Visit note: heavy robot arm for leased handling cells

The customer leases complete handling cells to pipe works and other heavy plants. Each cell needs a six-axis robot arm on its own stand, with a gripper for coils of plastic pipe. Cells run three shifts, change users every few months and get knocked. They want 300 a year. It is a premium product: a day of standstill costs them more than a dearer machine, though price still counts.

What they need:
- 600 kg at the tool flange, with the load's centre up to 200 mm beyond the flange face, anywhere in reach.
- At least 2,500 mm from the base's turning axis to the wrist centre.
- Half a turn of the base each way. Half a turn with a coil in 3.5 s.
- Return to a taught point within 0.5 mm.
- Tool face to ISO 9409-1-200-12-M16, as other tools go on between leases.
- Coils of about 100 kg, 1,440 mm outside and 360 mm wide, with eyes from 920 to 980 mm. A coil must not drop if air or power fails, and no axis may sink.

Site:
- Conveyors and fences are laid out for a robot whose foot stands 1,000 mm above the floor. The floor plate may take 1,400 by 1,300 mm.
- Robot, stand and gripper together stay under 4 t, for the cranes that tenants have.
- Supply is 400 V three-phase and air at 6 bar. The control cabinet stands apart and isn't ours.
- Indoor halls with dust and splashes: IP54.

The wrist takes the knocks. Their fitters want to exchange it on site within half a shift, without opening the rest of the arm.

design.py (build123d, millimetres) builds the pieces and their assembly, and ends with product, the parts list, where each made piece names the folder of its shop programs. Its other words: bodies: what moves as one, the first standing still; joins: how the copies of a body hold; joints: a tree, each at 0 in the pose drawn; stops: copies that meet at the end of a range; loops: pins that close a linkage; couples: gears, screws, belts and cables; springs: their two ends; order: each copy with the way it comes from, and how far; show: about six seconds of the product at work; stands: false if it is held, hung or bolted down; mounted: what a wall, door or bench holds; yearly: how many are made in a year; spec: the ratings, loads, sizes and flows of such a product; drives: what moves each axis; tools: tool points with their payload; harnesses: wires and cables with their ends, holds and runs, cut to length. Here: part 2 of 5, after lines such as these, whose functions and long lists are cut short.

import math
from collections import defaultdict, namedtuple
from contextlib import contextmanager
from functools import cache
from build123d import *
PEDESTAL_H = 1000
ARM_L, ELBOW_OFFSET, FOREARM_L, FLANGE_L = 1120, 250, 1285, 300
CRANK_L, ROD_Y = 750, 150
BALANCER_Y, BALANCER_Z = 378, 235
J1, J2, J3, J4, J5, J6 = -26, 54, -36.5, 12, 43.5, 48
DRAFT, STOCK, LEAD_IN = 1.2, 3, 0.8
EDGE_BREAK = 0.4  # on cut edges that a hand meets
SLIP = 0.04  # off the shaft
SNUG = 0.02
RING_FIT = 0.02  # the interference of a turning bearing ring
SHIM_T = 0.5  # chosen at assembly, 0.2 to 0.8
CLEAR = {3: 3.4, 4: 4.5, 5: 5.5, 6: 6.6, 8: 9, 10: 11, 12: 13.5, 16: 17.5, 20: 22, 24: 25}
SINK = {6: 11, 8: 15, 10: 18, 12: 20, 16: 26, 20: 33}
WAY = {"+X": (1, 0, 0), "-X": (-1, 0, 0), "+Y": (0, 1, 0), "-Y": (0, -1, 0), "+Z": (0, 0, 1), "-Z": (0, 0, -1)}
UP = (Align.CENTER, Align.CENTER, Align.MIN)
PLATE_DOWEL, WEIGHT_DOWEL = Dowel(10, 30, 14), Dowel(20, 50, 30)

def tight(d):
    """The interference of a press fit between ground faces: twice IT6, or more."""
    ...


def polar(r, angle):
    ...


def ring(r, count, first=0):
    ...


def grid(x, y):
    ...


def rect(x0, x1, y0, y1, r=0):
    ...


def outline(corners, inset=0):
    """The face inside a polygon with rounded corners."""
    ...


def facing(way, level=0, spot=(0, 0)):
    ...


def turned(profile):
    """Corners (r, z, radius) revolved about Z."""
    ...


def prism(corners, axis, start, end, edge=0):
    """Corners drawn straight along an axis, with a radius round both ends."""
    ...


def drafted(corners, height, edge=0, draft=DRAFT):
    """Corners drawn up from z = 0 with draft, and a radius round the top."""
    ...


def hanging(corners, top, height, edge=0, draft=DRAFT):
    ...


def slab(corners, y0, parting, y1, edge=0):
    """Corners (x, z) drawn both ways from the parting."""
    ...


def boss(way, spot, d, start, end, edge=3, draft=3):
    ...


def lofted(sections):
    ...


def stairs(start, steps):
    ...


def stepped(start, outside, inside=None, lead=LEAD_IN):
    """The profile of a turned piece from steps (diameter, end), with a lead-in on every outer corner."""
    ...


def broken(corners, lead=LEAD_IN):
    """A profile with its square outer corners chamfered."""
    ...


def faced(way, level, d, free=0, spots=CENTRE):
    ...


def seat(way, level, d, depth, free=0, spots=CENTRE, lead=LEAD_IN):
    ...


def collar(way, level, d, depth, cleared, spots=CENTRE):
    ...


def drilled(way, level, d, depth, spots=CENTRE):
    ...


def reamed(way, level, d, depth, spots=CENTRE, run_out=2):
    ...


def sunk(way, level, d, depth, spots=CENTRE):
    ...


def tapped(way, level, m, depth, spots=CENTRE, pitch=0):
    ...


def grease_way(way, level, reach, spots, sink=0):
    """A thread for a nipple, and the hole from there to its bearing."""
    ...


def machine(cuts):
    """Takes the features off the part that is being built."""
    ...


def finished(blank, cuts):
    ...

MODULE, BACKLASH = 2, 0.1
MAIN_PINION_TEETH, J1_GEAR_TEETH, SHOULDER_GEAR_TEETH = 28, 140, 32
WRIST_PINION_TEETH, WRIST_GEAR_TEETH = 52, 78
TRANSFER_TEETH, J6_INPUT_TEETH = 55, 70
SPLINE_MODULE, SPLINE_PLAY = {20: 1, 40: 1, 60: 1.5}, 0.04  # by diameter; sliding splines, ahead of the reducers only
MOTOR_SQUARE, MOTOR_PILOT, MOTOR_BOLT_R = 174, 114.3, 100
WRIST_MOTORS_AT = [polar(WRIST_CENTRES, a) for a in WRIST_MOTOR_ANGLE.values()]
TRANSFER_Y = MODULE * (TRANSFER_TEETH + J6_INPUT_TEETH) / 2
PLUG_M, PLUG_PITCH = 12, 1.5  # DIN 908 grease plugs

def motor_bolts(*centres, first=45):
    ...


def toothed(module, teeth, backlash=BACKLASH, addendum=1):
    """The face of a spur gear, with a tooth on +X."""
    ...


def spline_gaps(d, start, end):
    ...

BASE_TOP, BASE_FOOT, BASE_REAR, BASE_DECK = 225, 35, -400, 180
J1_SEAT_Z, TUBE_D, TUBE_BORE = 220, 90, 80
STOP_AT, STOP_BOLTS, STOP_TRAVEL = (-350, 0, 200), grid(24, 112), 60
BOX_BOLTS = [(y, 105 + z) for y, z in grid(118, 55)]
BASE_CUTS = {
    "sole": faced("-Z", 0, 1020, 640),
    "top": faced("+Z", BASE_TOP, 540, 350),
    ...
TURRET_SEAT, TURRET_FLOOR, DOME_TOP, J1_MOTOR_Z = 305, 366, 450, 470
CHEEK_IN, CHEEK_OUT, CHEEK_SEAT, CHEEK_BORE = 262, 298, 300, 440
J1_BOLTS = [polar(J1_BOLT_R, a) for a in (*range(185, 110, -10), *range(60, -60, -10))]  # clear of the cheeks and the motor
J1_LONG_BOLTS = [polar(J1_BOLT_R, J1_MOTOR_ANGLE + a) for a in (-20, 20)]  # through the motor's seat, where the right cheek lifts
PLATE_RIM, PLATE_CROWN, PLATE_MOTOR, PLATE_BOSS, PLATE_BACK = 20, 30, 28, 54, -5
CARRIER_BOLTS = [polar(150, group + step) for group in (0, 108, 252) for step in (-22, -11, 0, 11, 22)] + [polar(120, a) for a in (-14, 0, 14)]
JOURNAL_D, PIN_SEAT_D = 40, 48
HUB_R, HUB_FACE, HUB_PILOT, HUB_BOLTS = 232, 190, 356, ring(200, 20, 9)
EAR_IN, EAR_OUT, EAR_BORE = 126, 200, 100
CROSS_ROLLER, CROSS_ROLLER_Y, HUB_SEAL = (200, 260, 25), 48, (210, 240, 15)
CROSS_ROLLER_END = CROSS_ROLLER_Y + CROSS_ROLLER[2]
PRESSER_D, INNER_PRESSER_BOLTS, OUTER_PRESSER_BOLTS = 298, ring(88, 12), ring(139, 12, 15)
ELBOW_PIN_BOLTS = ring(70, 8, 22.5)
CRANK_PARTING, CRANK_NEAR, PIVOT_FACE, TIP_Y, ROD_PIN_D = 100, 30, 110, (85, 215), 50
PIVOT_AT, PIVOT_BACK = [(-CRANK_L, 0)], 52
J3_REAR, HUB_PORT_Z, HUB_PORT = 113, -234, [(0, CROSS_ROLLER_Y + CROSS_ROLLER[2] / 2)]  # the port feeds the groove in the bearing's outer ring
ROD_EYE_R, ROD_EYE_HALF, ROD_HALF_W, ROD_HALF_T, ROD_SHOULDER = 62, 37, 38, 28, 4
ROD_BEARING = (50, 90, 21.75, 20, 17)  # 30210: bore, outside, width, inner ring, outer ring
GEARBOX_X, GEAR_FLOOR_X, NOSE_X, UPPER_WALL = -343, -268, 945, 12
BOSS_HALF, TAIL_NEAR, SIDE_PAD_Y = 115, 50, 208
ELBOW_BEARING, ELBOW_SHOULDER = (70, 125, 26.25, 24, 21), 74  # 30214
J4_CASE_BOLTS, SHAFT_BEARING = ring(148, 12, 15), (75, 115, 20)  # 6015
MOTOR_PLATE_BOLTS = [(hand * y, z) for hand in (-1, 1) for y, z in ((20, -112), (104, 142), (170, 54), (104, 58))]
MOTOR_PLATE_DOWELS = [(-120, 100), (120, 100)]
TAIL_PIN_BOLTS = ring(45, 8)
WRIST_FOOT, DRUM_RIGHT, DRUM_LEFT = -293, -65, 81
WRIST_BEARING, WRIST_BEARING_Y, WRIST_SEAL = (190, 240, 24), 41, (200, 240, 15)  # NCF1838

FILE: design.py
CARTRIDGE_D, CARTRIDGE_SEAT, CARTRIDGE_BOLTS = 95, 240, ring(55, 6)
NECK_ROWS = [(-280, -114, 114, 114, 105), (-250, -92, 96, 92, 80), (-215, -72, 79, 76, 55), (-165, -63, 77, 75, 42), (-100, -60, 76, 78, 36)]  # x, right, left, half height, radius
J4_CARRIER_BOLTS, COVER_BOLTS, J5_CARRIER_BOLTS = ring(82, 18, 10), ring(126, 16, 11.25), ring(76, 18)  # each carries over 11000 N m by friction
WRIST_CUTS = {
    "foot face": faced("-X", WRIST_FOOT, 270, 120),
    "foot pilot": seat("-X", WRIST_FOOT, 200, 4, 120),
    "foot bolts": tapped("-X", WRIST_FOOT + 4, 12, 25, J4_CARRIER_BOLTS),
    "cartridge face": seat("-X", -CARTRIDGE_SEAT - STOCK, 124, STOCK, 88, lead=0),
    "cartridge bore": seat("-X", -CARTRIDGE_SEAT, CARTRIDGE_D, 46, 88),
    "cartridge bolts": tapped("-X", -CARTRIDGE_SEAT, 6, 13, CARTRIDGE_BOLTS),
    "right face": faced("-Y", DRUM_RIGHT, 290, 208),
    "reducer pilot": seat("-Y", DRUM_RIGHT, 220, 8, 210),
    "cover bolts": tapped("-Y", DRUM_RIGHT, 10, 20, COVER_BOLTS),
    "left face": faced("+Y", DRUM_LEFT, 320, 208),
    "bearing seat": seat("+Y", DRUM_LEFT, WRIST_BEARING[1], DRUM_LEFT - WRIST_BEARING_Y, 210),
}


def wrist_skin():
    with BuildPart() as skin:
        add(facing("+Y") * turned([(0, DRUM_RIGHT - STOCK), (139, DRUM_RIGHT - STOCK), (141, 0), (135, DRUM_LEFT + STOCK), (0, DRUM_LEFT + STOCK)]))
        add(lofted([Plane.YZ.offset(x) * outline([(0, -h), (left, 3 - h, r), (left, h - 3, r), (0, h), (right, h - 3, r), (right, 3 - h, r)]) for x, right, left, h, r in NECK_ROWS]))
        add(facing("+X") * turned([(0, WRIST_FOOT - STOCK), (130, WRIST_FOOT - STOCK), (130, -268, 5), (0, -262)]))
    return skin.part


def wrist_room():
    with BuildPart() as room:
        add(facing("+Y") * turned(rect(0, 106, -110, 125)))
        add(facing("+X") * turned([(0, -340), (64, -340), (64, -CARTRIDGE_SEAT - STOCK), (44, -CARTRIDGE_SEAT - STOCK), (44, -200), (50, -194), (50, -142), (40, -136), (40, -60), (0, -60)]))
    return room.part


def make_wrist_housing():
    return finished(wrist_skin() - wrist_room(), WRIST_CUTS)


# ---------------------------------------------------------------- J6 housing: the wrist's centre at the origin, the flange toward +X
HAND_PARTING, HAND_IN, HAND_HUB, HAND_OUT, HAND_FACE, HAND_POCKET = 100, 84, 155, 222, 180, 157
LOCKING_SET, HUB_CAP_BOLTS, HAND_SIDE = (85, 125, 62), ring(76, 6), 196
SOLE_STOCK = 6  # at the parting; the draft takes most of it
HAND_LEG = [(-117, -117, 116), (60, -117, 200), (HAND_FACE + SOLE_STOCK, -108, 10), (HAND_FACE + SOLE_STOCK, 108, 10), (60, 117, 200), (-117, 117, 116)]
HAND_SOLE = [(144, -72, 12), (165, -110, 10), (HAND_FACE + SOLE_STOCK, -110, 8), (HAND_FACE + SOLE_STOCK, 110, 8), (165, 110, 10), (144, 72, 12)]
TRANSFER_AT, TRANSFER_CORE_D = [(TRANSFER_Y, 0)], 48
J6_PLATE_BOLTS = [(y, hand * z) for hand in (-1, 1) for y, z in ((-88, 24), (-62, 66), (62, 68), (92, 78), (135, 82))]
J6_PLATE_DOWELS = [(-90, 0), (113, 88)]
HAND_CUTS = {
    "sole": faced("+X", HAND_FACE, 400, 0, [(40, 0)]),
    "gear pocket": seat("+X", HAND_FACE, 150, HAND_FACE - HAND_POCKET, lead=0),
    "pinion pocket": seat("+X", HAND_FACE, 120, HAND_FACE - HAND_POCKET, 0, TRANSFER_AT, 0),
    "bearing seat": seat("+X", HAND_POCKET, 62, HAND_POCKET - 100, TRANSFER_CORE_D, TRANSFER_AT),
    "bearing screws": tapped("+X", HAND_POCKET, 4, 9, [(TRANSFER_Y + y, z) for y, z in ring(35.5, 3)]),
    "pinion bore": seat("+X", 100, 57, 24, TRANSFER_CORE_D, TRANSFER_AT, 0),
    "plate bolts": tapped("+X", HAND_FACE, 12, 21, J6_PLATE_BOLTS),
    "plate dowels": reamed("+X", HAND_FACE, PLATE_DOWEL.d, 16, J6_PLATE_DOWELS),
    "spigot face": faced("-Y", WRIST_BEARING_Y, 214, 160),
    "spigot": collar("-Y", WRIST_BEARING_Y, WRIST_BEARING[0], WRIST_BEARING[2], 226),
    "seal track": collar("-Y", WRIST_BEARING_Y + WRIST_BEARING[2], WRIST_SEAL[0], WRIST_SEAL[2] + 3, 236),
    "hub face": faced("+Y", HAND_OUT, 214),
    "locking bore": seat("+Y", HAND_OUT, *LOCKING_SET[1:]),
    "shaft way": seat("+Y", HAND_OUT - LOCKING_SET[2], 104, 6, lead=0),
    "cap bolts": tapped("+Y", HAND_OUT, 6, 16, HUB_CAP_BOLTS),
    "hose clip": tapped("+Y", HAND_SIDE, 6, 14, [(162, -66)]),
} | grease_way("-X", -117, 36, [(120, 0)])


def hand_skin():
    with BuildPart() as skin:
        add(slab(HAND_LEG, HAND_IN, HAND_PARTING, 168, 7))
        add(slab(HAND_SOLE, -110, HAND_PARTING, HAND_SIDE, 3))
        add(boss("+Y", (0, 0), 196, 160, HAND_OUT + STOCK, 0))
        add(boss("-Y", (0, 0), 206, 90, WRIST_BEARING_Y - STOCK, 0))
    return skin.part


def hand_room():
    with BuildPart() as room:
        add(facing("+Y") * turned([(0, 0), (85, 0), (84, HAND_HUB, 5), (0, HAND_HUB)]))
        add([prism([(15, 112, 8), (146, 96, 10), (146, 156, 10), (15, 150, 8)], "Z", z, z + 50, 5) for z in (-146, 96)])  # pockets beside the leg
        add([prism(rect(86, 140, 104, 148, 10), "Z", z, z + 60, 5) for z in (-106, 46)])
        add(facing("+X", 60, TRANSFER_AT[0]) * turned(rect(0, TRANSFER_CORE_D / 2, 0, 140)))
    return room.part


def make_j6_housing():
    return finished(hand_skin() - hand_room(), HAND_CUTS)


J6_PLATE_T, J6_CASE_BOLTS, J6_CARRIER_BOLTS = 20, ring(118, 12, 15), ring(76, 12, 15)
J6_PLATE = [(-133, -62, 30), (-62, -133, 30), (70, -133, 30), (196, -104, 20), (196, 104, 20), (70, 133, 30), (-62, 133, 30), (-133, 62, 30)]
J6_PLATE_CUTS = {
    "bolts": drilled("+Z", J6_PLATE_T, CLEAR[12], J6_PLATE_T, J6_PLATE_BOLTS),
    "heads": sunk("+Z", J6_PLATE_T, SINK[12], 13, J6_PLATE_BOLTS),
    "dowels": reamed("+Z", J6_PLATE_T, PLATE_DOWEL.d, J6_PLATE_T + 1, J6_PLATE_DOWELS),
    "reducer pilot": seat("+Z", J6_PLATE_T, 148, J6_PLATE_T + 0.5, 144),
    "reducer bolts": tapped("+Z", J6_PLATE_T, 10, J6_PLATE_T + 3, [p for p in J6_CASE_BOLTS if min(math.dist(p, q) for q in J6_PLATE_BOLTS) > 20]),
}


def rims(part):
    """The outlines of a plate's underside and top."""
    faces = part.faces().sort_by(Axis.Z)
    return faces[0].outer_wire(), faces[-1].outer_wire()


def break_edges(builder):
    chamfer([edge for rim in rims(builder) for edge in rim.edges()], EDGE_BREAK)


def plate(corners, thickness, cuts, dressed=False):
    with BuildPart() as part:
        with BuildSketch():
            add(outline(corners))
        extrude(amount=thickness)
        if dressed:
            break_edges(part)
        machine(cuts)
    return part.part


def make_j6_plate():
    return plate(J6_PLATE, J6_PLATE_T, J6_PLATE_CUTS)


MOTOR_PLATE_T = 20
MOTOR_PLATE = [(-210, -140, 22), (210, -140, 22), (210, 58, 30), (92, 220, 22), (-92, 220, 22), (-210, 58, 30)]
MOTOR_PLATE_CUTS = {
    "bolts": drilled("+Z", MOTOR_PLATE_T, CLEAR[10], MOTOR_PLATE_T, MOTOR_PLATE_BOLTS),
    "heads": sunk("+Z", MOTOR_PLATE_T, SINK[10], 11, MOTOR_PLATE_BOLTS),
    "dowels": reamed("+Z", MOTOR_PLATE_T, PLATE_DOWEL.d, MOTOR_PLATE_T + 1, MOTOR_PLATE_DOWELS),
    "motor pilots": seat("+Z", MOTOR_PLATE_T, MOTOR_PILOT, MOTOR_PLATE_T + 0.5, 110, WRIST_MOTORS_AT),
    "motor bolts": tapped("+Z", MOTOR_PLATE_T, 12, MOTOR_PLATE_T + 4, motor_bolts(*WRIST_MOTORS_AT)),
    "bearing seat": seat("-Z", 0, 42, 12 + SHIM_T),
    "bearing relief": seat("-Z", 12 + SHIM_T, 34, 2, lead=0),
    "grease ports": tapped("+Z", MOTOR_PLATE_T, PLUG_M, MOTOR_PLATE_T + 3, [(0, -66), (0, 31)], PLUG_PITCH),
}


def make_motor_plate():
    return plate(MOTOR_PLATE, MOTOR_PLATE_T, MOTOR_PLATE_CUTS, dressed=True)


# ---------------------------------------------------------------- turned pieces
# Tool flange to ISO 9409-1-200-12-M16: outside 250, pilot 125 H7, dowel 12 H7.
FLANGE_T, TOOL_BOLTS, TOOL_DOWEL = 28, ring(100, 12), [polar(100, 15)]
TOOL_FLANGE = stepped(-FLANGE_T, [(250, 0)], [(190, 4 - FLANGE_T), (100, -8), (125, 0)])
TOOL_FLANGE_CUTS = {"bolts": drilled("+Z", 0, CLEAR[12], FLANGE_T, J6_CARRIER_BOLTS), "heads": sunk("+Z", 0, SINK[12], 13, J6_CARRIER_BOLTS),
                    "tool bolts": tapped("+Z", 0, 16, FLANGE_T + 4, TOOL_BOLTS), "dowel": reamed("+Z", 0, 12, 14, TOOL_DOWEL)}
COVER_T, COVER_PORTS = 30, [(0, 0), (34, -46)]
WRIST_COVER = [(104, 0), (138, 0), (138, COVER_T - 5), (133, COVER_T), (0, COVER_T), (0, 20), (104, 20)]
WRIST_COVER_CUTS = {"bolts": drilled("+Z", COVER_T, CLEAR[10], COVER_T, COVER_BOLTS), "heads": sunk("+Z", COVER_T, SINK[10], 11, COVER_BOLTS), "grease ports": tapped("+Z", COVER_T, PLUG_M, 14, COVER_PORTS, PLUG_PITCH)}
EYE_HALF, EYE_STEP, EYE_PLAY = 20, 4, 0.3  # a thrust washer lies on a step at each side of a balancer's eye
JOURNAL_START, JOURNAL_END = BALANCER_Y - EYE_HALF, BALANCER_Y + EYE_HALF - 0.3
GREASE_DISC_T = 1  # the disc shuts the elbow's bearing off from the cables, a shim sets its preload
ELBOW_CONE = ELBOW_SHOULDER + GREASE_DISC_T + ELBOW_BEARING[2]
CONE_SEAT_R = ELBOW_BEARING[0] / 2  # k5; the pin's flange screws draw it into the cone, and then preload that through the shim
ELBOW_PIN = broken([(0, ELBOW_SHOULDER + 3), (CONE_SEAT_R, ELBOW_SHOULDER + 3), (CONE_SEAT_R, ELBOW_CONE + SHIM_T), ((EAR_BORE - SLIP) / 2, ELBOW_CONE + SHIM_T), ((EAR_BORE - SLIP) / 2, EAR_OUT),
                    (85, EAR_OUT), (85, EAR_OUT + 16), (54, EAR_OUT + 16), (47, EAR_OUT + 24), (30, JOURNAL_START - EYE_STEP), (PIN_SEAT_D / 2, JOURNAL_START - EYE_STEP),
                    (PIN_SEAT_D / 2, JOURNAL_START), (JOURNAL_D / 2, JOURNAL_START), (JOURNAL_D / 2, JOURNAL_END), (0, JOURNAL_END)])
ELBOW_PIN_CUTS = {"bolts": drilled("+Z", EAR_OUT + 16, CLEAR[12], 17, ELBOW_PIN_BOLTS), "cap screw": tapped("+Z", JOURNAL_END, 12, 24)}
BALANCER_PIN = stepped(CHEEK_SEAT, [(55, CHEEK_SEAT + 7), (PIN_SEAT_D + 0.06, JOURNAL_START), (JOURNAL_D, JOURNAL_END)])
BALANCER_PIN_CUTS = {"cap screw": tapped("+Z", JOURNAL_END, 12, 24)}
EYE_CAP_T, EYE_CAP_FLOOR = 16, 7
EYE_CAP = stepped(0, [(PIN_SEAT_D, EYE_STEP), (66, EYE_CAP_T)], [(CLEAR[12], EYE_CAP_FLOOR), (SINK[12], EYE_CAP_T)])
THRUST_WASHER = stepped(0, [(60, EYE_STEP - EYE_PLAY)], [(PIN_SEAT_D + 0.4, EYE_STEP - EYE_PLAY)], 0.4)  # it meets the needle bearing's outer ring
ROD_SPACER_L = ROD_Y - PIVOT_FACE - ROD_SHOULDER - ROD_BEARING[2]
ROD_SPACER = stepped(0, [(70, ROD_SPACER_L)], [(ROD_PIN_D + 0.2, ROD_SPACER_L)])  # the seal runs on it
ROD_FAR = 2 * ROD_Y - PIVOT_FACE
TAIL_PIN = stepped(TAIL_NEAR - 12, [(115, TAIL_NEAR), (ROD_PIN_D, ROD_FAR - 0.8)])
TAIL_PIN_CUTS = {"bolts": drilled("-Z", TAIL_NEAR - 12, CLEAR[8], 13, TAIL_PIN_BOLTS), "heads": sunk("-Z", TAIL_NEAR - 12, SINK[8], 6, TAIL_PIN_BOLTS), "end screw": tapped("+Z", ROD_FAR - 0.8, 16, 32)}
CRANK_PIN = stepped(PIVOT_BACK + 0.8, [(ROD_PIN_D, ROD_FAR), (72, ROD_FAR + 8)])
CRANK_PIN_CUTS = {"end screw": tapped("-Z", PIVOT_BACK + 0.8, 16, 32)}
PIN_WASHER = stepped(0, [(62, 12)], [(CLEAR[16], 12)])
CONE_GAP = ROD_SHOULDER + ROD_BEARING[2] - ROD_BEARING[3]
CONE_SPACER = stepped(-CONE_GAP, [(58, CONE_GAP)], [(ROD_PIN_D + 0.2, CONE_GAP)], 0.4)
END_WASHER_T = 12
END_WASHER = stepped(0, [(76, END_WASHER_T)], [(CLEAR[16], END_WASHER_T)])
TUBE_FOOT, TUBE_TOP = BASE_DECK + 2, DOME_TOP + 4
CABLE_TUBE = stepped(TUBE_FOOT, [(TUBE_D + 0.08, J1_SEAT_Z - 8), (118, J1_SEAT_Z - 0.1), (TUBE_D, TUBE_TOP)], [(TUBE_BORE, TUBE_TOP)], 1.5)
# A bush with a bell mouth in each end of the tube keeps the twisting cables off the steel
BUSH_BORE, BUSH_SEAT = 70, TUBE_BORE + 0.08
CABLE_BUSH = [(BUSH_BORE / 2 + 2, -30), (BUSH_SEAT / 2 - 1, -30), (BUSH_SEAT / 2, -27), (BUSH_SEAT / 2, 0), (44, 0), (44, 12),
              (BUSH_BORE / 2 + 7, 12), (BUSH_BORE / 2 + 2, 7), (BUSH_BORE / 2, -1), (BUSH_BORE / 2, -24)]
# Presser flanges clamp both rings of the crossed roller bearing, and the outer one carries its seal
PRESSER_GAP, PRESSER_RAMP = 0.3, 2  # beside its ring each stands off the casting, so that its screws load the ring
INNER_PRESSER = broken([(CROSS_ROLLER[0] / 2, CROSS_ROLLER_END + PRESSER_GAP), (CROSS_ROLLER[0] / 2 + PRESSER_RAMP, CROSS_ROLLER_END),
                        *stairs(CROSS_ROLLER_END, [(215, CROSS_ROLLER_END + 12)]), *stairs(CROSS_ROLLER_END + PRESSER_GAP, [(140, CROSS_ROLLER_END + 12)])[::-1]])
INNER_PRESSER_CUTS = {"bolts": drilled("+Z", CROSS_ROLLER_END + 12, CLEAR[8], 13, INNER_PRESSER_BOLTS)}
OUTER_PRESSER = broken([*stairs(CRANK_NEAR, [(PRESSER_D - 0.1, CROSS_ROLLER_Y - PRESSER_GAP)]), (CROSS_ROLLER[1] / 2, CROSS_ROLLER_Y - PRESSER_GAP), (CROSS_ROLLER[1] / 2 - PRESSER_RAMP, CROSS_ROLLER_Y),
                        *stairs(CRANK_NEAR, [(HUB_SEAL[1], CRANK_NEAR + HUB_SEAL[2]), (234, CROSS_ROLLER_Y)])[::-1]])
OUTER_PRESSER_CUTS = {"bolts": drilled("-Z", CRANK_NEAR, CLEAR[8], 19, OUTER_PRESSER_BOLTS), "heads": sunk("-Z", CRANK_NEAR, SINK[8], 7, OUTER_PRESSER_BOLTS)}
HUB_CAP = stepped(0, [(170, 18)], [(LOCKING_SET[1] + 3, 12), (0, 18)])  # shuts the grease in over the locking assembly
HUB_CAP_CUTS = {"bolts": drilled("+Z", 18, CLEAR[6], 19, HUB_CAP_BOLTS)}
J4_REAR, J4_SEAL, J4_CAP_BOLTS = 880, (80, 100, 10), ring(108.5, 8)  # the cap shuts the J4 reducer's bath off from the forearm
J4_CAP = stepped(J4_REAR - 12, [(124, J4_REAR - 8), (232, J4_REAR), (200.1, J4_REAR + 3)], [(J4_SEAL[1], J4_REAR - 2), (J4_SEAL[0] + 8, J4_REAR + 3)])
J4_CAP_CUTS = {"bolts": drilled("-Z", J4_REAR - 8, CLEAR[6], 9, J4_CAP_BOLTS)}


# The drag stop lets J1 pass 180 degrees each way: the turret's dog pushes the post along its guide until the slot ends.
STOP_POST, STOP_GUIDE, STOP_GUIDE_T = stepped(0, [(74, 14.7), (50, 98)], lead=1.5), rect(-48, 48, -132, 132, 12), 40
STOP_SLOTS = [(74.4, 0, 15), (50.2, 15, STOP_GUIDE_T + 0.5)]  # width, from, to
STOP_GUIDE_CUTS = {"bolts": drilled("+Z", STOP_GUIDE_T, CLEAR[16], STOP_GUIDE_T, STOP_BOLTS)}


def make_stop_post():
    return turned(STOP_POST)


def make_stop_guide():
    with BuildPart() as guide:
        add(plate(STOP_GUIDE, STOP_GUIDE_T, STOP_GUIDE_CUTS))
        for width, start, end in STOP_SLOTS:
            with BuildSketch(Plane.XY.offset(start)):
                SlotCenterToCenter(2 * STOP_TRAVEL, width, rotation=90)
            extrude(amount=end - start, mode=Mode.SUBTRACT)
    return guide.part


def make_tool_flange():
    return finished(turned(TOOL_FLANGE), TOOL_FLANGE_CUTS)


def make_wrist_cover():
    return finished(turned(WRIST_COVER), WRIST_COVER_CUTS)


def make_elbow_pin():
    return finished(turned(ELBOW_PIN), ELBOW_PIN_CUTS)


def make_balancer_pin():
    return finished(turned(BALANCER_PIN), BALANCER_PIN_CUTS)


def make_eye_cap():
    return turned(EYE_CAP)


def make_thrust_washer():
    return turned(THRUST_WASHER)


def make_rod_spacer():
    return turned(ROD_SPACER)


def make_tail_pin():
    return finished(turned(TAIL_PIN), TAIL_PIN_CUTS)


def make_crank_pin():
    return finished(turned(CRANK_PIN), CRANK_PIN_CUTS)


def make_pin_washer():
    return turned(PIN_WASHER)


def make_cone_spacer():
    return turned(CONE_SPACER)


def make_grease_disc():
    return tube(ELBOW_BEARING[1] - 0.5, 0, 0, GREASE_DISC_T)


def make_end_washer():
    return turned(END_WASHER)


def make_cable_tube():
    return turned(CABLE_TUBE)


def make_cable_bush():
    return turned(CABLE_BUSH)


def make_inner_presser():
    return finished(turned(INNER_PRESSER), INNER_PRESSER_CUTS)


def make_outer_presser():
    return finished(turned(OUTER_PRESSER), OUTER_PRESSER_CUTS)


def make_hub_cap():
    return finished(turned(HUB_CAP), HUB_CAP_CUTS)


def make_j4_cap():
    return finished(turned(J4_CAP), J4_CAP_CUTS)


# ---------------------------------------------------------------- balancers: the housing hangs from its eye at the origin, the rod stands on its own
CAN_D, CAN_WALL, CAN_TOP, CAN_END, LUG_L = 254, 6, -112, -740, 58
PULL_ROD_D, SEAT_Z, SEAT_T, ROD_EYE_L, EYE_BORE = 36, 722, 16, 105, 62
CAN_BOLTS, BUSH_BOLTS, RING_T = ring(106, 6), ring(32, 4), 18
RING_R, RING_BORE_R, RING_BEVEL = CAN_D / 2 - CAN_WALL - 0.05, 95, 4  # the ring's weld fills its bevel, and is dressed flush for the plate
Spring = namedtuple("Spring", "wire outer coils free")
# Hot coiled to opposite hands, ends ground, shot peened and preset. The pair pulls with 8 to 24 kN; its shear swings by 240 MPa in a working cycle, 450 from upright to level.
OUTER_SPRING, INNER_SPRING = Spring(24, 234, 9, 700), Spring(18, 178, 12, 710)
BALANCER_L = math.dist((0, BALANCER_Z), polar(ARM_L, 90 - J2))
SPRING_L = round(SEAT_Z - BALANCER_L - CAN_END)
CAN_HEAD = [(0, CAN_TOP - 8), (CAN_D / 2 - CAN_WALL - 1.3, CAN_TOP - 8), (CAN_D / 2 - CAN_WALL - 0.3, CAN_TOP - 7), (CAN_D / 2 - CAN_WALL - 0.3, CAN_TOP), (CAN_D / 2, CAN_TOP), (CAN_D / 2, CAN_TOP + 8), (70, -LUG_L), (0, -LUG_L)]
CAN_RING = broken([(RING_R - RING_BEVEL, CAN_END), (RING_R, CAN_END + RING_BEVEL), (RING_R, CAN_END + RING_T), (RING_BORE_R, CAN_END + RING_T), (RING_BORE_R, CAN_END)])  # the outer spring stands on it
CAN_RING_CUTS = {"bolts": tapped("-Z", CAN_END, 10, RING_T + 3, CAN_BOLTS)}
CAN_PLATE = stepped(CAN_END - 20, [(CAN_D, CAN_END), (140, CAN_END + 10)], [(44, CAN_END + 10)], 1.5)
CAN_PLATE_CUTS = {"bolts": drilled("-Z", CAN_END - 20, CLEAR[10], 21, CAN_BOLTS), "heads": sunk("-Z", CAN_END - 20, SINK[10], 10, CAN_BOLTS), "bush bolts": tapped("-Z", CAN_END - 20, 6, 13, BUSH_BOLTS)}
BUSH_FACE, BUSH_L = CAN_END - 26, 100  # it carries the leaning housing's weight, and is relieved beyond the plate
ROD_BUSH = broken(stairs(BUSH_FACE, [(80, CAN_END - 20), (44.08, CAN_END + 10)]) + stairs(CAN_END + 13, [(43.5, BUSH_FACE + BUSH_L)])
                  + stairs(BUSH_FACE, [(PULL_ROD_D + 0.18, BUSH_FACE + BUSH_L)])[::-1])  # the bore closes by 0.07 as it is pressed in
ROD_BUSH_CUTS = {"bolts": drilled("-Z", BUSH_FACE, CLEAR[6], 7, BUSH_BOLTS)}
PULL_ROD_CUTS = {"stud": tapped("-Z", ROD_EYE_L, 20, 40), "screw": tapped("+Z", SEAT_Z - 6, 20, 44)}
SPRING_SEAT = stepped(SEAT_Z - 6, [(184, SEAT_Z), (232, SEAT_Z + SEAT_T)], [(20.5, SEAT_Z + SEAT_T)])
CAN_LUG = [(-58, -LUG_L), (58, -LUG_L), (44, 48, 47), (-44, 48, 47)]
CAN_PAD, CAN_PAD_T, CAN_PADS_Z, CAN_PAD_ANGLE = rect(-10, 10, -32, 32, 3), 8, (-240, -590), 35  # for a cable bracket
CAN_PAD_CUTS = {"holes": tapped("+Z", CAN_PAD_T, 8, CAN_PAD_T + 3, [(0, -20), (0, 20)])}
EYE_CUTS = {"bore": seat("+Z", 2 * EYE_HALF, EYE_BORE, 2 * EYE_HALF + 0.5)}
CAN_LUG_CUTS = EYE_CUTS | grease_way("+Y", 48, 19, [(0, EYE_HALF)])
ROD_EYE = [(-48, -48, 47), (48, -48, 47), (48, 22, 47), (29, 52, 30), (29, ROD_EYE_L), (-29, ROD_EYE_L), (-29, 52, 30), (-48, 22, 47)]
ROD_EYE_CUTS = EYE_CUTS | grease_way("-Y", -48, 19, [(0, EYE_HALF)]) | {"rod": tapped("+Y", ROD_EYE_L, 20, 40, [(0, EYE_HALF)])}


def tube(outside, inside, start, end):
    with BuildPart() as part:
        with BuildSketch(Plane.XY.offset(start)):
            Circle(outside / 2)
            if inside:
                Circle(inside / 2, mode=Mode.SUBTRACT)
        extrude(amount=end - start)
    return part.part


def make_balancer_tube():
    return tube(CAN_D, CAN_D - 2 * CAN_WALL, CAN_END, CAN_TOP)


def make_balancer_head():
    return turned(CAN_HEAD)


def make_balancer_ring():
    return finished(turned(CAN_RING), CAN_RING_CUTS)


def make_balancer_lug():
    return plate(CAN_LUG, 2 * EYE_HALF, CAN_LUG_CUTS)


def make_balancer_pad():
    return plate(CAN_PAD, CAN_PAD_T, CAN_PAD_CUTS)


def make_balancer_plate():
    return finished(turned(CAN_PLATE), CAN_PLATE_CUTS)


def make_rod_bush():
    return finished(turned(ROD_BUSH), ROD_BUSH_CUTS)


def make_balancer_rod():
    return finished(tube(PULL_ROD_D, 0, ROD_EYE_L, SEAT_Z - 6), PULL_ROD_CUTS)


def make_spring_seat():
    return turned(SPRING_SEAT)


def make_rod_eye():
    return plate(ROD_EYE, 2 * EYE_HALF, ROD_EYE_CUTS)


def make_outer_spring():
    return tube(OUTER_SPRING.outer, OUTER_SPRING.outer - 2 * OUTER_SPRING.wire, 0, SPRING_L - RING_T)


def make_inner_spring():
    return tube(INNER_SPRING.outer, INNER_SPRING.outer - 2 * INNER_SPRING.wire, 0, SPRING_L - 6)


# ---------------------------------------------------------------- gears and shafts
KEYS = {6: (6, 3.5, 2.8), 8: (7, 4, 3.3), 10: (8, 5, 3.3), 12: (6, 3.9, 2.2), 18: (7, 4.8, 2.3)}  # DIN 6885, the last two in its low form for tubes; by width: height, depth in the shaft, depth in the hub
SHAFT_SHOULDER, SHAFT_END, MOTOR_SHAFT_D = 23, 77, 32
Gear = namedtuple("Gear", "teeth start end bore key hub length journal recess", defaults=((), ()))  # teeth from start to end on a hub of that length; steps for a bearing on it, and for one in it
HUB_L = SHAFT_END - SHAFT_SHOULDER
MAIN_PINION = Gear(MAIN_PINION_TEETH, 32, HUB_L, MOTOR_SHAFT_D, 10, 48, HUB_L)
WRIST_PINIONS = {axis: Gear(WRIST_PINION_TEETH, *teeth, MOTOR_SHAFT_D, 10, 52, HUB_L) for axis, teeth in (("J4", (37, HUB_L)), ("J5", (18, 34)), ("J6", (0, 16)))}
WRIST_SHAFT_D = {"J4": 60, "J5": 40, "J6": 20}

WRIST_GEARS = {"J4": Gear(WRIST_GEAR_TEETH, 0, 16, WRIST_SHAFT_D["J4"] - tight(60), 18, 0, 73, [(86, 35), (SHAFT_BEARING[0] + RING_FIT, 73)], [(80, 13), (72, 15), (64, 33)]),
               "J5": Gear(WRIST_GEAR_TEETH, 0, 16, WRIST_SHAFT_D["J5"] - tight(40), 12, 0, 50, [(62, 19), (55, 50)], [(55, 10), (49, 12)]),
               "J6": Gear(WRIST_GEAR_TEETH, 3, 19, WRIST_SHAFT_D["J6"] - tight(20), 6, 30, 31, [(41, 21), (35, 31)])}
J1_GEAR, J1_GEAR_BOLTS = Gear(J1_GEAR_TEETH, 0, 20, 120, 10, 0, 20), ring(73, 6, 30)
J1_GEAR_CUTS = {"bolts": drilled("+Z", J1_GEAR.length, CLEAR[8], J1_GEAR.length + 1, J1_GEAR_BOLTS), "heads": sunk("+Z", J1_GEAR.length, SINK[8], 9, J1_GEAR_BOLTS)}
SHOULDER_GEAR = Gear(SHOULDER_GEAR_TEETH, 0, 20, 25 - tight(25), 8, 0, 20)
TRANSFER_GEAR = Gear(TRANSFER_TEETH, 0, 16, 25 - tight(25), 8, 0, 16)
J6_INPUT_GEAR = Gear(J6_INPUT_TEETH, 0, 16, 25 - tight(25), 8, 0, 16)
WRIST_MOTOR_X = GEARBOX_X - MOTOR_PLATE_T
GEAR_X = {axis: WRIST_MOTOR_X + SHAFT_SHOULDER + pinion.start for axis, pinion in WRIST_PINIONS.items()}


def gear_blank(gear, bore=None):
    steps = [(gear.hub, gear.start)] * (gear.start > 0) + [(MODULE * (gear.teeth + 2), gear.end)] + (gear.journal or [(gear.hub, gear.length)] * (gear.end < gear.length))
    return stepped(0, steps, [*gear.recess, (bore or gear.bore, gear.length)], 0.5)


def hub_keyway(bore, width, start, end):
    return prism(rect(0, bore / 2 + KEYS[width][2], -width / 2, width / 2), "Z", start, end)


def shaft_keyway(d, width, middle, length):
    """On +X. One that runs out at the shaft's end is simply drawn longer."""
    with BuildPart() as way:
        with BuildSketch(Plane.YZ.offset(d / 2 - KEYS[width][1])):
            with Locations((0, middle)):
                SlotOverall(length, width, rotation=90)
        extrude(amount=KEYS[width][1] + 1)
    return way.part


def spur_gear(gear):
    with BuildPart() as part:
        add(turned(gear_blank(gear)))
        with BuildSketch(Plane.XY.offset(gear.start)):
            Circle(MODULE * (gear.teeth + 4) / 2)
            add(toothed(MODULE, gear.teeth), mode=Mode.SUBTRACT)
        extrude(amount=gear.end - gear.start, mode=Mode.SUBTRACT)
        add(hub_keyway(gear.bore, gear.key, 0, gear.length), mode=Mode.SUBTRACT)
    return part.part


def make_main_pinion():
    return spur_gear(MAIN_PINION)


def make_j4_pinion():
    return spur_gear(WRIST_PINIONS["J4"])


def make_j5_pinion():
    return spur_gear(WRIST_PINIONS["J5"])


def make_j6_pinion():
    return spur_gear(WRIST_PINIONS["J6"])


def make_j4_gear():
    return spur_gear(WRIST_GEARS["J4"])


def make_j5_gear():
    return spur_gear(WRIST_GEARS["J5"])


def make_j6_gear():
    return spur_gear(WRIST_GEARS["J6"])


def make_centre_gear():
    return finished(spur_gear(J1_GEAR), J1_GEAR_CUTS)


def make_shoulder_gear():
    return spur_gear(SHOULDER_GEAR)


def make_transfer_gear():
    return spur_gear(TRANSFER_GEAR)


def make_j6_input_gear():
    return spur_gear(J6_INPUT_GEAR)


# The wrist's two bevel pinions lie one in the other in a cartridge, each on a shim that sets its mesh. z runs from the wrist's centre toward the forearm.
NECK_BEARING, NECK_Z, PINION_BEARING_Z = (50, 80, 16), (145, 250), 174
J5_SHANK_END, J6_SHANK_END, COUPLING_Z = 264, 207, (186, 231)
NECK_GAP = (NECK_Z[0] + NECK_BEARING[2], NECK_Z[1] - NECK_BEARING[2])
NECK_SLEEVE = stepped(NECK_Z[0], [(CARTRIDGE_D - SLIP, CARTRIDGE_SEAT), (122, NECK_Z[1])], [(NECK_BEARING[1], NECK_GAP[0]), (72, NECK_GAP[1]), (NECK_BEARING[1], NECK_Z[1])])
NECK_SLEEVE_CUTS = {"bolts": drilled("+Z", NECK_Z[1], CLEAR[6], 11, CARTRIDGE_BOLTS)}
NECK_SPACER = stepped(NECK_GAP[0], [(58, NECK_GAP[1])], [(50.2, NECK_GAP[1])], 0.5)  # it sets the preload, and the seal runs on it

# The long shafts are drawn tube and bar, 1 over size, ground where gears sit and needles run. A splined end is friction welded to each;
# it slides in the wrist, which comes off without the shafts. z runs as x of the upper arm.
Shaft = namedtuple("Shaft", "d bore start end ground keyway spline")  # ground: the length at each end; keyway: width, middle, length; spline: its length
NEEDLE_L, SPLINE_NECK, SPLINE_COLLAR = 16, 12, 12
SHAFTS = {"J4": Shaft(WRIST_SHAFT_D["J4"], 46, GEAR_X["J4"] + 33, J4_REAR + 18, (40, 0), (18, GEAR_X["J4"] + 54, 36), 38),
          "J5": Shaft(WRIST_SHAFT_D["J5"], 25, GEAR_X["J5"] + 12, FOREARM_L - J5_SHANK_END + 28, (38, 120), (12, GEAR_X["J5"] + 32, 32), 32),
          "J6": Shaft(WRIST_SHAFT_D["J6"], 0, GEARBOX_X - 12, FOREARM_L - J6_SHANK_END - 3, (43, 0), (6, GEAR_X["J6"] + 13, 28), 24)}

# The J5 shaft is bolted to the reducer's carrier and locked in the hand, so the three are one beam on the reducer's bearings and the roller bearing.
# Shims, spacers and the idler's inner rings make a solid stack from its shoulder to the locking assembly.
IDLER_Y, IDLER_BEARING, J5_CASE_Y, J5_OUTPUT_D, J5_GEAR_BOLTS = (24, 101), (85, 110, 13), -130, 95, ring(65, 8)
J5_OUTPUT = stepped(J5_CASE_Y - 16, [(184, J5_CASE_Y + 2), (J5_OUTPUT_D, IDLER_Y[0] - SHIM_T), (LOCKING_SET[0], HAND_OUT)])
J5_OUTPUT_CUTS = {"bolts": drilled("-Z", J5_CASE_Y - 16, CLEAR[12], 19, J5_CARRIER_BOLTS), "heads": sunk("-Z", J5_CASE_Y - 16, SINK[12], 9, J5_CARRIER_BOLTS)}
IDLER_SPACER_L = IDLER_Y[1] - IDLER_Y[0] - 2 * IDLER_BEARING[2]
IDLER_SPACER = stepped(0, [(92, IDLER_SPACER_L)], [(IDLER_BEARING[0] + 0.2, IDLER_SPACER_L)], 0.4)
HUB_SPACER = stepped(IDLER_Y[1] + SHIM_T, [(92, HAND_OUT - LOCKING_SET[2])], [(IDLER_BEARING[0] + 0.2, HAND_OUT - LOCKING_SET[2])], 0.4)
PINION_FRONT, PINION_BACK = 63, 88
TRANSFER_SHAFT = stepped(PINION_FRONT, [(20, PINION_BACK + SHIM_T), (30, HAND_POCKET), (36, 161), (25, 177)], lead=0.5)
TRANSFER_KEYWAYS = [(20, 6, 75.5, 20), (25, 8, 173, 22)]
TRANSFER_SPACER = stepped(116, [(37, HAND_POCKET - 16)], [(30.2, HAND_POCKET - 16)], 0.4)
PINION_SPACER = stepped(PINION_BACK + SHIM_T, [(36, 100)], [(30.2, 100)], 0.4)
STEADY_BUSH = stepped(0, [(24.8, 30)], [(21.2, 30)], 0.6)  # one halves the J6 shaft's span, which would whirl; one leads its end into the wrist


def keyed(blank, keyways):
    with BuildPart() as part:
        add(blank)
        add([shaft_keyway(*keyway) for keyway in keyways], mode=Mode.SUBTRACT)
    return part.part


def weld_level(shaft):
    return shaft.end - shaft.spline - SPLINE_NECK - SPLINE_COLLAR


def long_shaft(shaft):
    (rear, front), end = shaft.ground, weld_level(shaft)
    outside = [(shaft.d, shaft.start + rear), (shaft.d + 1, end - front)] + [(shaft.d, end)] * bool(front)
    return keyed(turned(stepped(shaft.start, outside, [(shaft.bore, end)], 0.3)), [(shaft.d, *shaft.keyway)])


def spline_blank(axis):
    shaft = SHAFTS[axis]
    start, neck_d = weld_level(shaft), shaft.d - 5 * SPLINE_MODULE[shaft.d]
    inside = [(shaft.bore - 3, shaft.end - NEEDLE_L), (shaft.bore + 1 - RING_FIT, shaft.end)] if axis == "J4" else [(shaft.bore, shaft.end)]  # J4's holds the needle bush
    return stepped(start, [(shaft.d, start + SPLINE_COLLAR), (neck_d, shaft.end - shaft.spline), (shaft.d, shaft.end)], inside, 0.5)


def spline_end(axis):
    shaft = SHAFTS[axis]
    return turned(spline_blank(axis)) - spline_gaps(shaft.d, shaft.end - shaft.spline, shaft.end)


def make_j4_spline_end():
    return spline_end("J4")


def make_j5_spline_end():
    return spline_end("J5")


def make_j6_spline_end():
    return spline_end("J6")


def make_j4_shaft():
    return long_shaft(SHAFTS["J4"])


def make_j5_shaft():
    return long_shaft(SHAFTS["J5"])


def make_j6_shaft():
    return long_shaft(SHAFTS["J6"])


def make_j5_output_shaft():
    return finished(turned(J5_OUTPUT), J5_OUTPUT_CUTS)


def make_idler_spacer():
    return turned(IDLER_SPACER)


def make_hub_spacer():
    return turned(HUB_SPACER)


def make_transfer_shaft():
    return keyed(turned(TRANSFER_SHAFT), TRANSFER_KEYWAYS)


def make_transfer_spacer():
    return turned(TRANSFER_SPACER)


def make_pinion_spacer():
    return turned(PINION_SPACER)


def make_neck_sleeve():
    return finished(turned(NECK_SLEEVE), NECK_SLEEVE_CUTS)


def make_neck_spacer():
    return turned(NECK_SPACER)


def make_steady_bush():
    return turned(STEADY_BUSH)


# ---------------------------------------------------------------- connector box: z = 0 on the base's rear face, x to the right as seen from behind, y up
BOX, BOX_DEPTH, BOX_WALL, BOX_FLOOR, PANEL_T = (-225, 305, 8, 204), 135, 7, 10, 5
PANEL_SCREWS = [(x, y) for x in (-213, -45, 125, 293) for y in (20, 192)]
BOARD_AT, BOARD_SIZE, BOARD_HOLES, BOARD_Z = (205, 120), (130, 80), grid(60, 35), 22
ENTRY_AT, ENTRY_T, ENTRY_SCREWS, BUNDLE_D = (0, 92), 18, grid(39, 39), 40  # the sealed way out of the box
ENCODER_PINS = ["+5V_ENC", "GND", "VBAK", "{}_A", "{}_B", "SCREEN"]
SIGNAL_PINS = ["+5V", "GND"] + [pin.format(f"J{k + 1}") for k in range(6) for pin in ENCODER_PINS[3:5]] + ["SCREEN"]
BOX_CUTS = {
    "rim": faced("+Z", BOX_DEPTH, 290, 0, [(x, 106) for x in (-140, 40, 220)]),
    "bolts": drilled("-Z", 0, CLEAR[8], BOX_FLOOR + 1, BOX_BOLTS),
    "entry screws": tapped("-Z", 0, 5, BOX_FLOOR + 2, [(ENTRY_AT[0] + x, ENTRY_AT[1] + y) for x, y in ENTRY_SCREWS]),
    "panel screws": tapped("+Z", BOX_DEPTH, 6, 16, PANEL_SCREWS),
    "board screws": tapped("+Z", BOARD_Z, 3, 8, [(BOARD_AT[0] + x, BOARD_AT[1] + y) for x, y in BOARD_HOLES]),
}
SOCKETS_AT, SOCKET_HOLE, SOCKET_SCREWS = [(-165, 105), (-90, 105)], (36, 112), grid(16, 65)  # rectangular connectors, size 24 B
CASES_AT, CASE_HOLE, CASE_SCREWS = [(165, 72), (245, 72)], (41, 77), [(0, 46), (0, -46)]
INLETS_AT, EARTH_AT, EARTH_LUG_Z = [(168, 160), (240, 160)], (25, 120), 5.2


def box_skin():
    return hanging(rect(*BOX, 14), BOX_DEPTH + STOCK, BOX_DEPTH + STOCK, 6)


def box_room():
    x0, x1, y0, y1 = BOX
    with BuildPart() as room:
        add(hanging(rect(x0 + BOX_WALL, x1 - BOX_WALL, y0 + BOX_WALL, y1 - BOX_WALL, 9), BOX_DEPTH + 20, BOX_DEPTH + 20 - BOX_FLOOR, 4))
        add([boss("+Z", spot, 15, 5, BOX_DEPTH + STOCK, 0, DRAFT) for spot in PANEL_SCREWS], mode=Mode.SUBTRACT)
        add([boss("+Z", spot, 9, 5, BOARD_Z, 0) for spot in BOX_CUTS["board screws"].spots], mode=Mode.SUBTRACT)
        add(Pos(*ENTRY_AT) * hanging(rect(-34, 34, -34, 34, 20), BOX_FLOOR + 1, BOX_FLOOR + 2, 0, 3))
    return room.part


def make_connector_box():
    return finished(box_skin() - box_room(), BOX_CUTS)


def panel_flat():
    with BuildSketch() as flat:
        add(outline(rect(*BOX, 14)))
        for spots, d in ((PANEL_SCREWS + [EARTH_AT], CLEAR[6]), (INLETS_AT, 16.5)):
            with Locations(*spots):
                Circle(d / 2, mode=Mode.SUBTRACT)
        with Locations(*SOCKETS_AT):
            RectangleRounded(*SOCKET_HOLE, 3, mode=Mode.SUBTRACT)
        with Locations(*CASES_AT):
            SlotOverall(*CASE_HOLE[::-1], rotation=90, mode=Mode.SUBTRACT)
    return flat.face()


def make_connector_panel():
    with BuildPart() as panel:
        extrude(panel_flat(), amount=PANEL_T)
        break_edges(panel)
        machine(PANEL_CUTS)
    return panel.part


PANEL_CUTS = {"socket screws": tapped("+Z", PANEL_T, 4, PANEL_T + 2, [(x + u, y + v) for x, y in SOCKETS_AT for u, v in SOCKET_SCREWS]),
              "case screws": tapped("+Z", PANEL_T, 4, PANEL_T + 2, [(x + u, y + v) for x, y in CASES_AT for u, v in CASE_SCREWS])}


def make_encoder_board():
    with BuildPart() as board:
        Box(*BOARD_SIZE, 1.6, align=UP)
        with Locations(*BOARD_HOLES):
            Hole(1.6)
    return board.part


# ---------------------------------------------------------------- pedestal
PEDESTAL_X, PEDESTAL_Y, PEDESTAL_PLATE, PEDESTAL_WALL, PEDESTAL_BEND = 505, 460, 25, 8, 16
PEDESTAL_TOP = rect(-PEDESTAL_X - 20, PEDESTAL_X + 20, -PEDESTAL_Y - 20, PEDESTAL_Y + 20, 6)
PEDESTAL_TOP_CUTS = {"anchors": tapped("+Z", PEDESTAL_PLATE, 20, PEDESTAL_PLATE + 5, BASE_CUTS["anchors"].spots)}
PEDESTAL_SIDE = PEDESTAL_H - 2 * PEDESTAL_PLATE
CABINET, CABINET_AT, CABINET_HOLES = (350, 350, 210), (268, 778), grid(145, 145)
TRAY_W, TRAY_L, TRAY_AT, TRAY_SCREWS, TRAY_BARS = 150, 780, (168, 460), [(-32, 262), (32, -262)], (-48, -16, 16, 48)
CABINET_BOLTS = [(CABINET_AT[0] + x, CABINET_AT[1] + z) for x, z in CABINET_HOLES]


def make_pedestal_top():
    return plate(PEDESTAL_TOP, PEDESTAL_PLATE, PEDESTAL_TOP_CUTS, dressed=True)


def foot_flat():
    with BuildSketch() as flat:
        RectangleRounded(2 * PEDESTAL_X + 240, 2 * PEDESTAL_Y + 240, 30)
        RectangleRounded(2 * PEDESTAL_X - 100, 2 * PEDESTAL_Y - 100, 60, mode=Mode.SUBTRACT)
        with Locations(*grid(PEDESTAL_X + 65, 400), *grid(450, PEDESTAL_Y + 65)):
            Circle(14, mode=Mode.SUBTRACT)
    return flat.face()


def make_pedestal_foot():
    with BuildPart() as foot:
        extrude(foot_flat(), amount=PEDESTAL_PLATE)
        break_edges(foot)
    return foot.part


WALL_CUTS = {"cabinet bolts": tapped("-Y", -PEDESTAL_Y, 8, PEDESTAL_WALL + 3, [(x, z - PEDESTAL_PLATE) for x, z in CABINET_BOLTS]),
             "tray screws": tapped("-X", -PEDESTAL_X, 8, PEDESTAL_WALL + 3, [(TRAY_AT[0] - x, TRAY_AT[1] + z - PEDESTAL_PLATE) for x, z in TRAY_SCREWS])}


def make_pedestal_wall():
    x, y, t, r = PEDESTAL_X, PEDESTAL_Y, PEDESTAL_WALL, PEDESTAL_BEND
    return plate([(-x, y - t), (-x, -y, r + t), (x, -y), (x, t - y), (t - x, t - y, r), (t - x, y - t)], PEDESTAL_SIDE, WALL_CUTS)


# ---------------------------------------------------------------- servo motors: flange on z = 0, shaft toward -Z, sockets toward +Y
MOTOR_L = {"Main": 320, "Wrist": 280}
MOTOR_INSIDE = {MOTOR_L["Main"]: (160, 108, 156), MOTOR_L["Wrist"]: (150, 98, 130)}  # diameters of stator, rotor and brake
MOTOR_FLANGE_T, MOTOR_COVER_T, ENCODER_T, BRAKE_L = 18, 24, 34, 50
MOTOR_RING = (120, 3)
SOCKET_HALF = 24
PLUG_GUARD, PLUG_GUARD_T = [(88, 160, 4), (140, 160, 16), (156, 305, 16), (88, 305, 2)], 3


def guard_cuts(length):
    return {"screws": tapped("+X", SOCKET_HALF, 4, 10, [(93, length - z) for z in (28, 52)])}


def octagon(across, r=6):
    return [(*p, r) for p in ring(across / 2 / math.cos(math.radians(22.5)), 8, 22.5)]


def ring_groove(bore, cord, level, way=1):
    """A face groove that squeezes its O-ring by a fifth."""
    return tube(bore + 2.7 * cord, bore - 0.1 * cord, *sorted((level, level + way * 0.8 * cord)))


def make_motor_housing(length):
    stator, _, brake = MOTOR_INSIDE[length]
    with BuildPart() as housing:
        with BuildSketch():
            RectangleRounded(MOTOR_SQUARE, MOTOR_SQUARE, 14)
            with Locations(*motor_bolts((0, 0))):
                Circle(CLEAR[12] / 2, mode=Mode.SUBTRACT)
        extrude(amount=MOTOR_FLANGE_T)
        for across, start, end in ((MOTOR_SQUARE - 1, MOTOR_FLANGE_T, 45), (MOTOR_SQUARE - 5, 45, length - 75), (MOTOR_SQUARE - 1, length - 75, length)):
            add(prism(octagon(across), "Z", start, end))
        add(turned(stepped(-5, [(MOTOR_PILOT - SLIP, 2)])))
        add(prism(rect(-SOCKET_HALF, SOCKET_HALF, length - 64, length - 16, 6), "Y", 80, 98, 3))  # power and brake socket, M23
        add(facing("+Y", 96, (0, length - 40)) * tube(23, 0, 0, 14))
        add(turned(stepped(-5, [(38.1, 30), (stator, length - 80), (30.1, length - BRAKE_L - 4), (brake, length)], lead=0.01)), mode=Mode.SUBTRACT)
        add(ring_groove(*MOTOR_RING, 0), mode=Mode.SUBTRACT)
        machine(guard_cuts(length))
    return housing.part


GUARD_SCREWS = drilled("+Z", PLUG_GUARD_T, CLEAR[4], PLUG_GUARD_T, guard_cuts(MOTOR_L["Main"])["screws"].spots)


def make_plug_guard():
    return plate(PLUG_GUARD, PLUG_GUARD_T, {"screws": GUARD_SCREWS})


def make_motor_stator(length):
    stator, rotor, _ = MOTOR_INSIDE[length]
    return turned(stepped(34, [(stator - 14, 58), (stator, length - 108), (stator - 14, length - 84)], [(rotor + 2, length - 84)], 4))


def make_motor_rotor(length):
    shaft = turned(stepped(0.3 - SHAFT_END, [(MOTOR_SHAFT_D - 0.01, -SHAFT_SHOULDER), (38, 58), (MOTOR_INSIDE[length][1], length - 108), (30, length + MOTOR_COVER_T - 6)]))
    return keyed(finished(shaft, ROTOR_CUTS), [(MOTOR_SHAFT_D, 10, -50, 32)])


ROTOR_CUTS = {"draw screw": tapped("-Z", 0.3 - SHAFT_END, 10, 26)}


def make_motor_brake(length):
    return tube(MOTOR_INSIDE[length][2], 30.4, length - BRAKE_L - 4, length - 4)


def make_motor_cover(length):
    with BuildPart() as cover:
        add(Pos(0, 0, length) * drafted(octagon(MOTOR_SQUARE - 1, 12), MOTOR_COVER_T, 5, 8))
        with Locations(Pos(0, 0, length + MOTOR_COVER_T)):
            with PolarLocations(70, 4, 45):
                Hole(6, 6)
        add(tube(60, 0, length, length + MOTOR_COVER_T - 4), mode=Mode.SUBTRACT)
    return cover.part


def make_motor_encoder(length):
    with BuildPart() as encoder:
        add(Pos(0, 0, length + MOTOR_COVER_T) * drafted([(-44, -44, 40), (44, -44, 40), (44, 30, 14), (22, 56, 10), (-22, 56, 10), (-44, 30, 14)], ENCODER_T, 5, 4))
        add(facing("+Y", 50, (0, length + MOTOR_COVER_T + 16)) * tube(14, 0, 0, 16))  # M12 socket
    return encoder.part


# ---------------------------------------------------------------- cycloidal reducers, each a case, a carrier and an input
SHOULDER_FLANGE, SHOULDER_FRONT = HUB_FACE + 28, CHEEK_SEAT + PLATE_BACK
SHOULDER_GEAR_Y, J1_GEAR_Z = CHEEK_SEAT + PLATE_MOTOR - SHAFT_END + 1, J1_MOTOR_Z - SHAFT_END + 1
J4_BAND, J4_FRONT, J4_SPLINE = NOSE_X + 38, FOREARM_L + WRIST_FOOT + 4, (J4_REAR - 16, J4_REAR + 22)
J6_SEAT = HAND_FACE + J6_PLATE_T
J6_BAND, J6_FRONT = J6_SEAT + 64, FLANGE_L - FLANGE_T + 4
J6_JOURNAL_D, J6_JOURNAL_END = 40, 255  # the J6 input runs in the reducer's own bearings, held both ways between case and carrier
Member = namedtuple("Member", "profile cuts kg grooves keyways", defaults=((), ()))


def case_ports(radius, height, reach, *ways):
    """Grease ports in the side of a reducer's case."""
    return {f"{name} {way}": cut for way, level in ((way, radius * sum(WAY[way])) for way in ways)
            for name, cut in (("port", tapped(way, level, PLUG_M, 14, [(0, height)], PLUG_PITCH)), ("way", drilled(way, level, 8, reach, [(0, height)])), ("port face", sunk(way, level, 20, 2, [(0, height)])))}


def shoulder_reducer(rear, case_kg, carrier_kg, input_kg):
    return {"case": Member(stepped(rear, [(320, HUB_FACE - 10), (HUB_PILOT - SLIP, HUB_FACE), (424, SHOULDER_FLANGE), (378, 275)], [(20, rear + 4.9), (280.2, rear + 23), (296.2, 200), (340.2, 275)]),
                           {"bolts": drilled("+Z", SHOULDER_FLANGE, CLEAR[12], 29, HUB_BOLTS)}, case_kg, [(359, 3, HUB_FACE, 1)]),
            "carrier": Member(stepped(rear + 5, [(280, rear + 23.1), (296, 200.1), (340 - SLIP, SHOULDER_FRONT)], [(40.2, 232), (190, SHOULDER_FRONT)]),
                              {"bolts": tapped("+Z", SHOULDER_FRONT, 16, 32, CARRIER_BOLTS)}, carrier_kg, [(200, 3, SHOULDER_FRONT, -1)]),
            "input": Member(stepped(rear + 5, [(40, SHOULDER_GEAR_Y), (25, SHOULDER_GEAR_Y + 20)]), {}, input_kg, (), [(25, 8, SHOULDER_GEAR_Y + 10, 18)])}


REDUCERS = {
    "J1": {"case": Member(stepped(BASE_TOP + 3, [(500, TURRET_SEAT), (410 - SLIP, TURRET_SEAT + 12)], [(360.2, 245), (380.2, 290), (360.2, TURRET_SEAT + 12)]),
                          {"bolts": tapped("+Z", TURRET_SEAT, 16, 36, J1_BOLTS + J1_LONG_BOLTS)} | case_ports(250, BASE_TOP + 17, 72, "+Y"), 52, [(412, 3, TURRET_SEAT, -1)]),
           "carrier": Member(stepped(J1_SEAT_Z, [(360 - SLIP, 245.1), (380, 289.9), (360, 315)], [(TUBE_D + 0.2, 238), (136, 260), (128, 315)]),
                             {"bolts": drilled("+Z", 315, CLEAR[16], 96, BASE_CUTS["reducer bolts"].spots), "heads": sunk("+Z", 315, SINK[16], 17, BASE_CUTS["reducer bolts"].spots)}, 62, [(330, 3, J1_SEAT_Z, 1)]),
           "input": Member(stepped(238.1, [(135.8, 259.9), (127.8, J1_GEAR_Z - 12), (170, J1_GEAR_Z), (J1_GEAR.bore - SNUG, J1_GEAR_Z + 22)], [(98, J1_GEAR_Z + 22)]),
                           {"bolts": tapped("+Z", J1_GEAR_Z, 8, 15, J1_GEAR_BOLTS)}, 8.3, (), [(J1_GEAR.bore, J1_GEAR.key, J1_GEAR_Z + 11, 20)])},
    "Shoulder": shoulder_reducer(137, 33, 72, 1.1),
    "J3": shoulder_reducer(J3_REAR, 35, 85, 1.3),  # its discs and pins are 24 wider than J2's
    "J4": {"case": Member(stepped(J4_REAR, [(234, NOSE_X - 10), (250 - SLIP, NOSE_X), (318, J4_BAND)], [(200.2, 900), (212.2, 960), (200.2, J4_BAND)]),
                          {"bolts": tapped("-Z", NOSE_X, 10, 24, J4_CASE_BOLTS), "cap bolts": tapped("-Z", J4_REAR, 6, 14, J4_CAP_BOLTS)} | case_ports(159, NOSE_X + 19, 60, "+Y", "-Y"), 17, [(256, 3, NOSE_X, 1)]),
           "carrier": Member(stepped(J4_REAR + 4, [(200, 900.1), (212, 959.9), (200 - SLIP, J4_FRONT)], [(J4_SEAL[0] + 0.2, 900), (90.2, 980), (50, J4_FRONT)]),
                             {"bolts": drilled("-Z", J4_REAR + 4, CLEAR[12], 113, J4_CARRIER_BOLTS), "heads": sunk("-Z", J4_REAR + 4, SINK[12], 14, J4_CARRIER_BOLTS)}, 22, [(184, 3, J4_FRONT, -1)]),
           "input": Member(stepped(J4_SPLINE[0], [(J4_SEAL[0], 900.1), (90, 979.9)], [(WRIST_SHAFT_D["J4"] - 6, J4_SPLINE[1]), (50, 979.9)], 2.5), {}, 2.5)},
    "J5": {"case": Member(stepped(J5_CASE_Y, [(280, DRUM_RIGHT), (220 - SLIP, DRUM_RIGHT + 6)], [(190.2, -112), (202.2, -78), (190.2, DRUM_RIGHT + 6)]),
                          {"bolts": drilled("-Z", J5_CASE_Y, CLEAR[10], 66, COVER_BOLTS)}, 16, [(224, 3, DRUM_RIGHT, -1), (224, 3, J5_CASE_Y, 1)]),
           "carrier": Member(stepped(J5_CASE_Y + 2, [(190, -111.9), (202, -78.1), (190, -60)], [(J5_OUTPUT_D + SLIP, -80), (112.2, -66), (148.2, -60)]), {"bolts": tapped("-Z", J5_CASE_Y + 2, 12, 24, J5_CARRIER_BOLTS)}, 11),
           "input": Member(stepped(-79.9, [(112, -65.9), (148, -52 - SHIM_T), (112 - SLIP, -40)], [(J5_OUTPUT_D + 2, -40)]), {"bolts": tapped("+Z", -52 - SHIM_T, 6, 14, J5_GEAR_BOLTS)}, 1.5)},
    "J6": {"case": Member(stepped(J6_SEAT - 8, [(148 - SLIP, J6_SEAT), (264, J6_BAND)], [(32.2, J6_SEAT + 6), (202.2, J6_BAND - 14), (190.2, J6_BAND)]),
                          {"bolts": drilled("+Z", J6_BAND, CLEAR[10], 65, J6_PLATE_CUTS["reducer bolts"].spots), "heads": sunk("+Z", J6_BAND, SINK[10], 11, J6_PLATE_CUTS["reducer bolts"].spots)}, 13, [(150, 3, J6_SEAT, 1)]),
           "carrier": Member([(J6_JOURNAL_D / 2 + 0.1, J6_SEAT + 6.1), (101, J6_SEAT + 6.1), (101, J6_BAND - 14.1), (95 - SLIP / 2, J6_BAND - 14.1), (95 - SLIP / 2, J6_FRONT), (0, J6_FRONT),
                              (0, J6_JOURNAL_END), (J6_JOURNAL_D / 2 + 0.1, J6_JOURNAL_END)],
                             {"bolts": tapped("+Z", J6_FRONT, 12, 24, J6_CARRIER_BOLTS), "centre port": tapped("+Z", J6_FRONT, PLUG_M, J6_FRONT - J6_JOURNAL_END, pitch=PLUG_PITCH)}, 15),
           "input": Member(stepped(161, [(25, 177), (32, J6_SEAT + 6.1), (J6_JOURNAL_D, J6_JOURNAL_END - 0.1)]), {}, 0.7, (), [(25, 8, 169, 14)])},
}
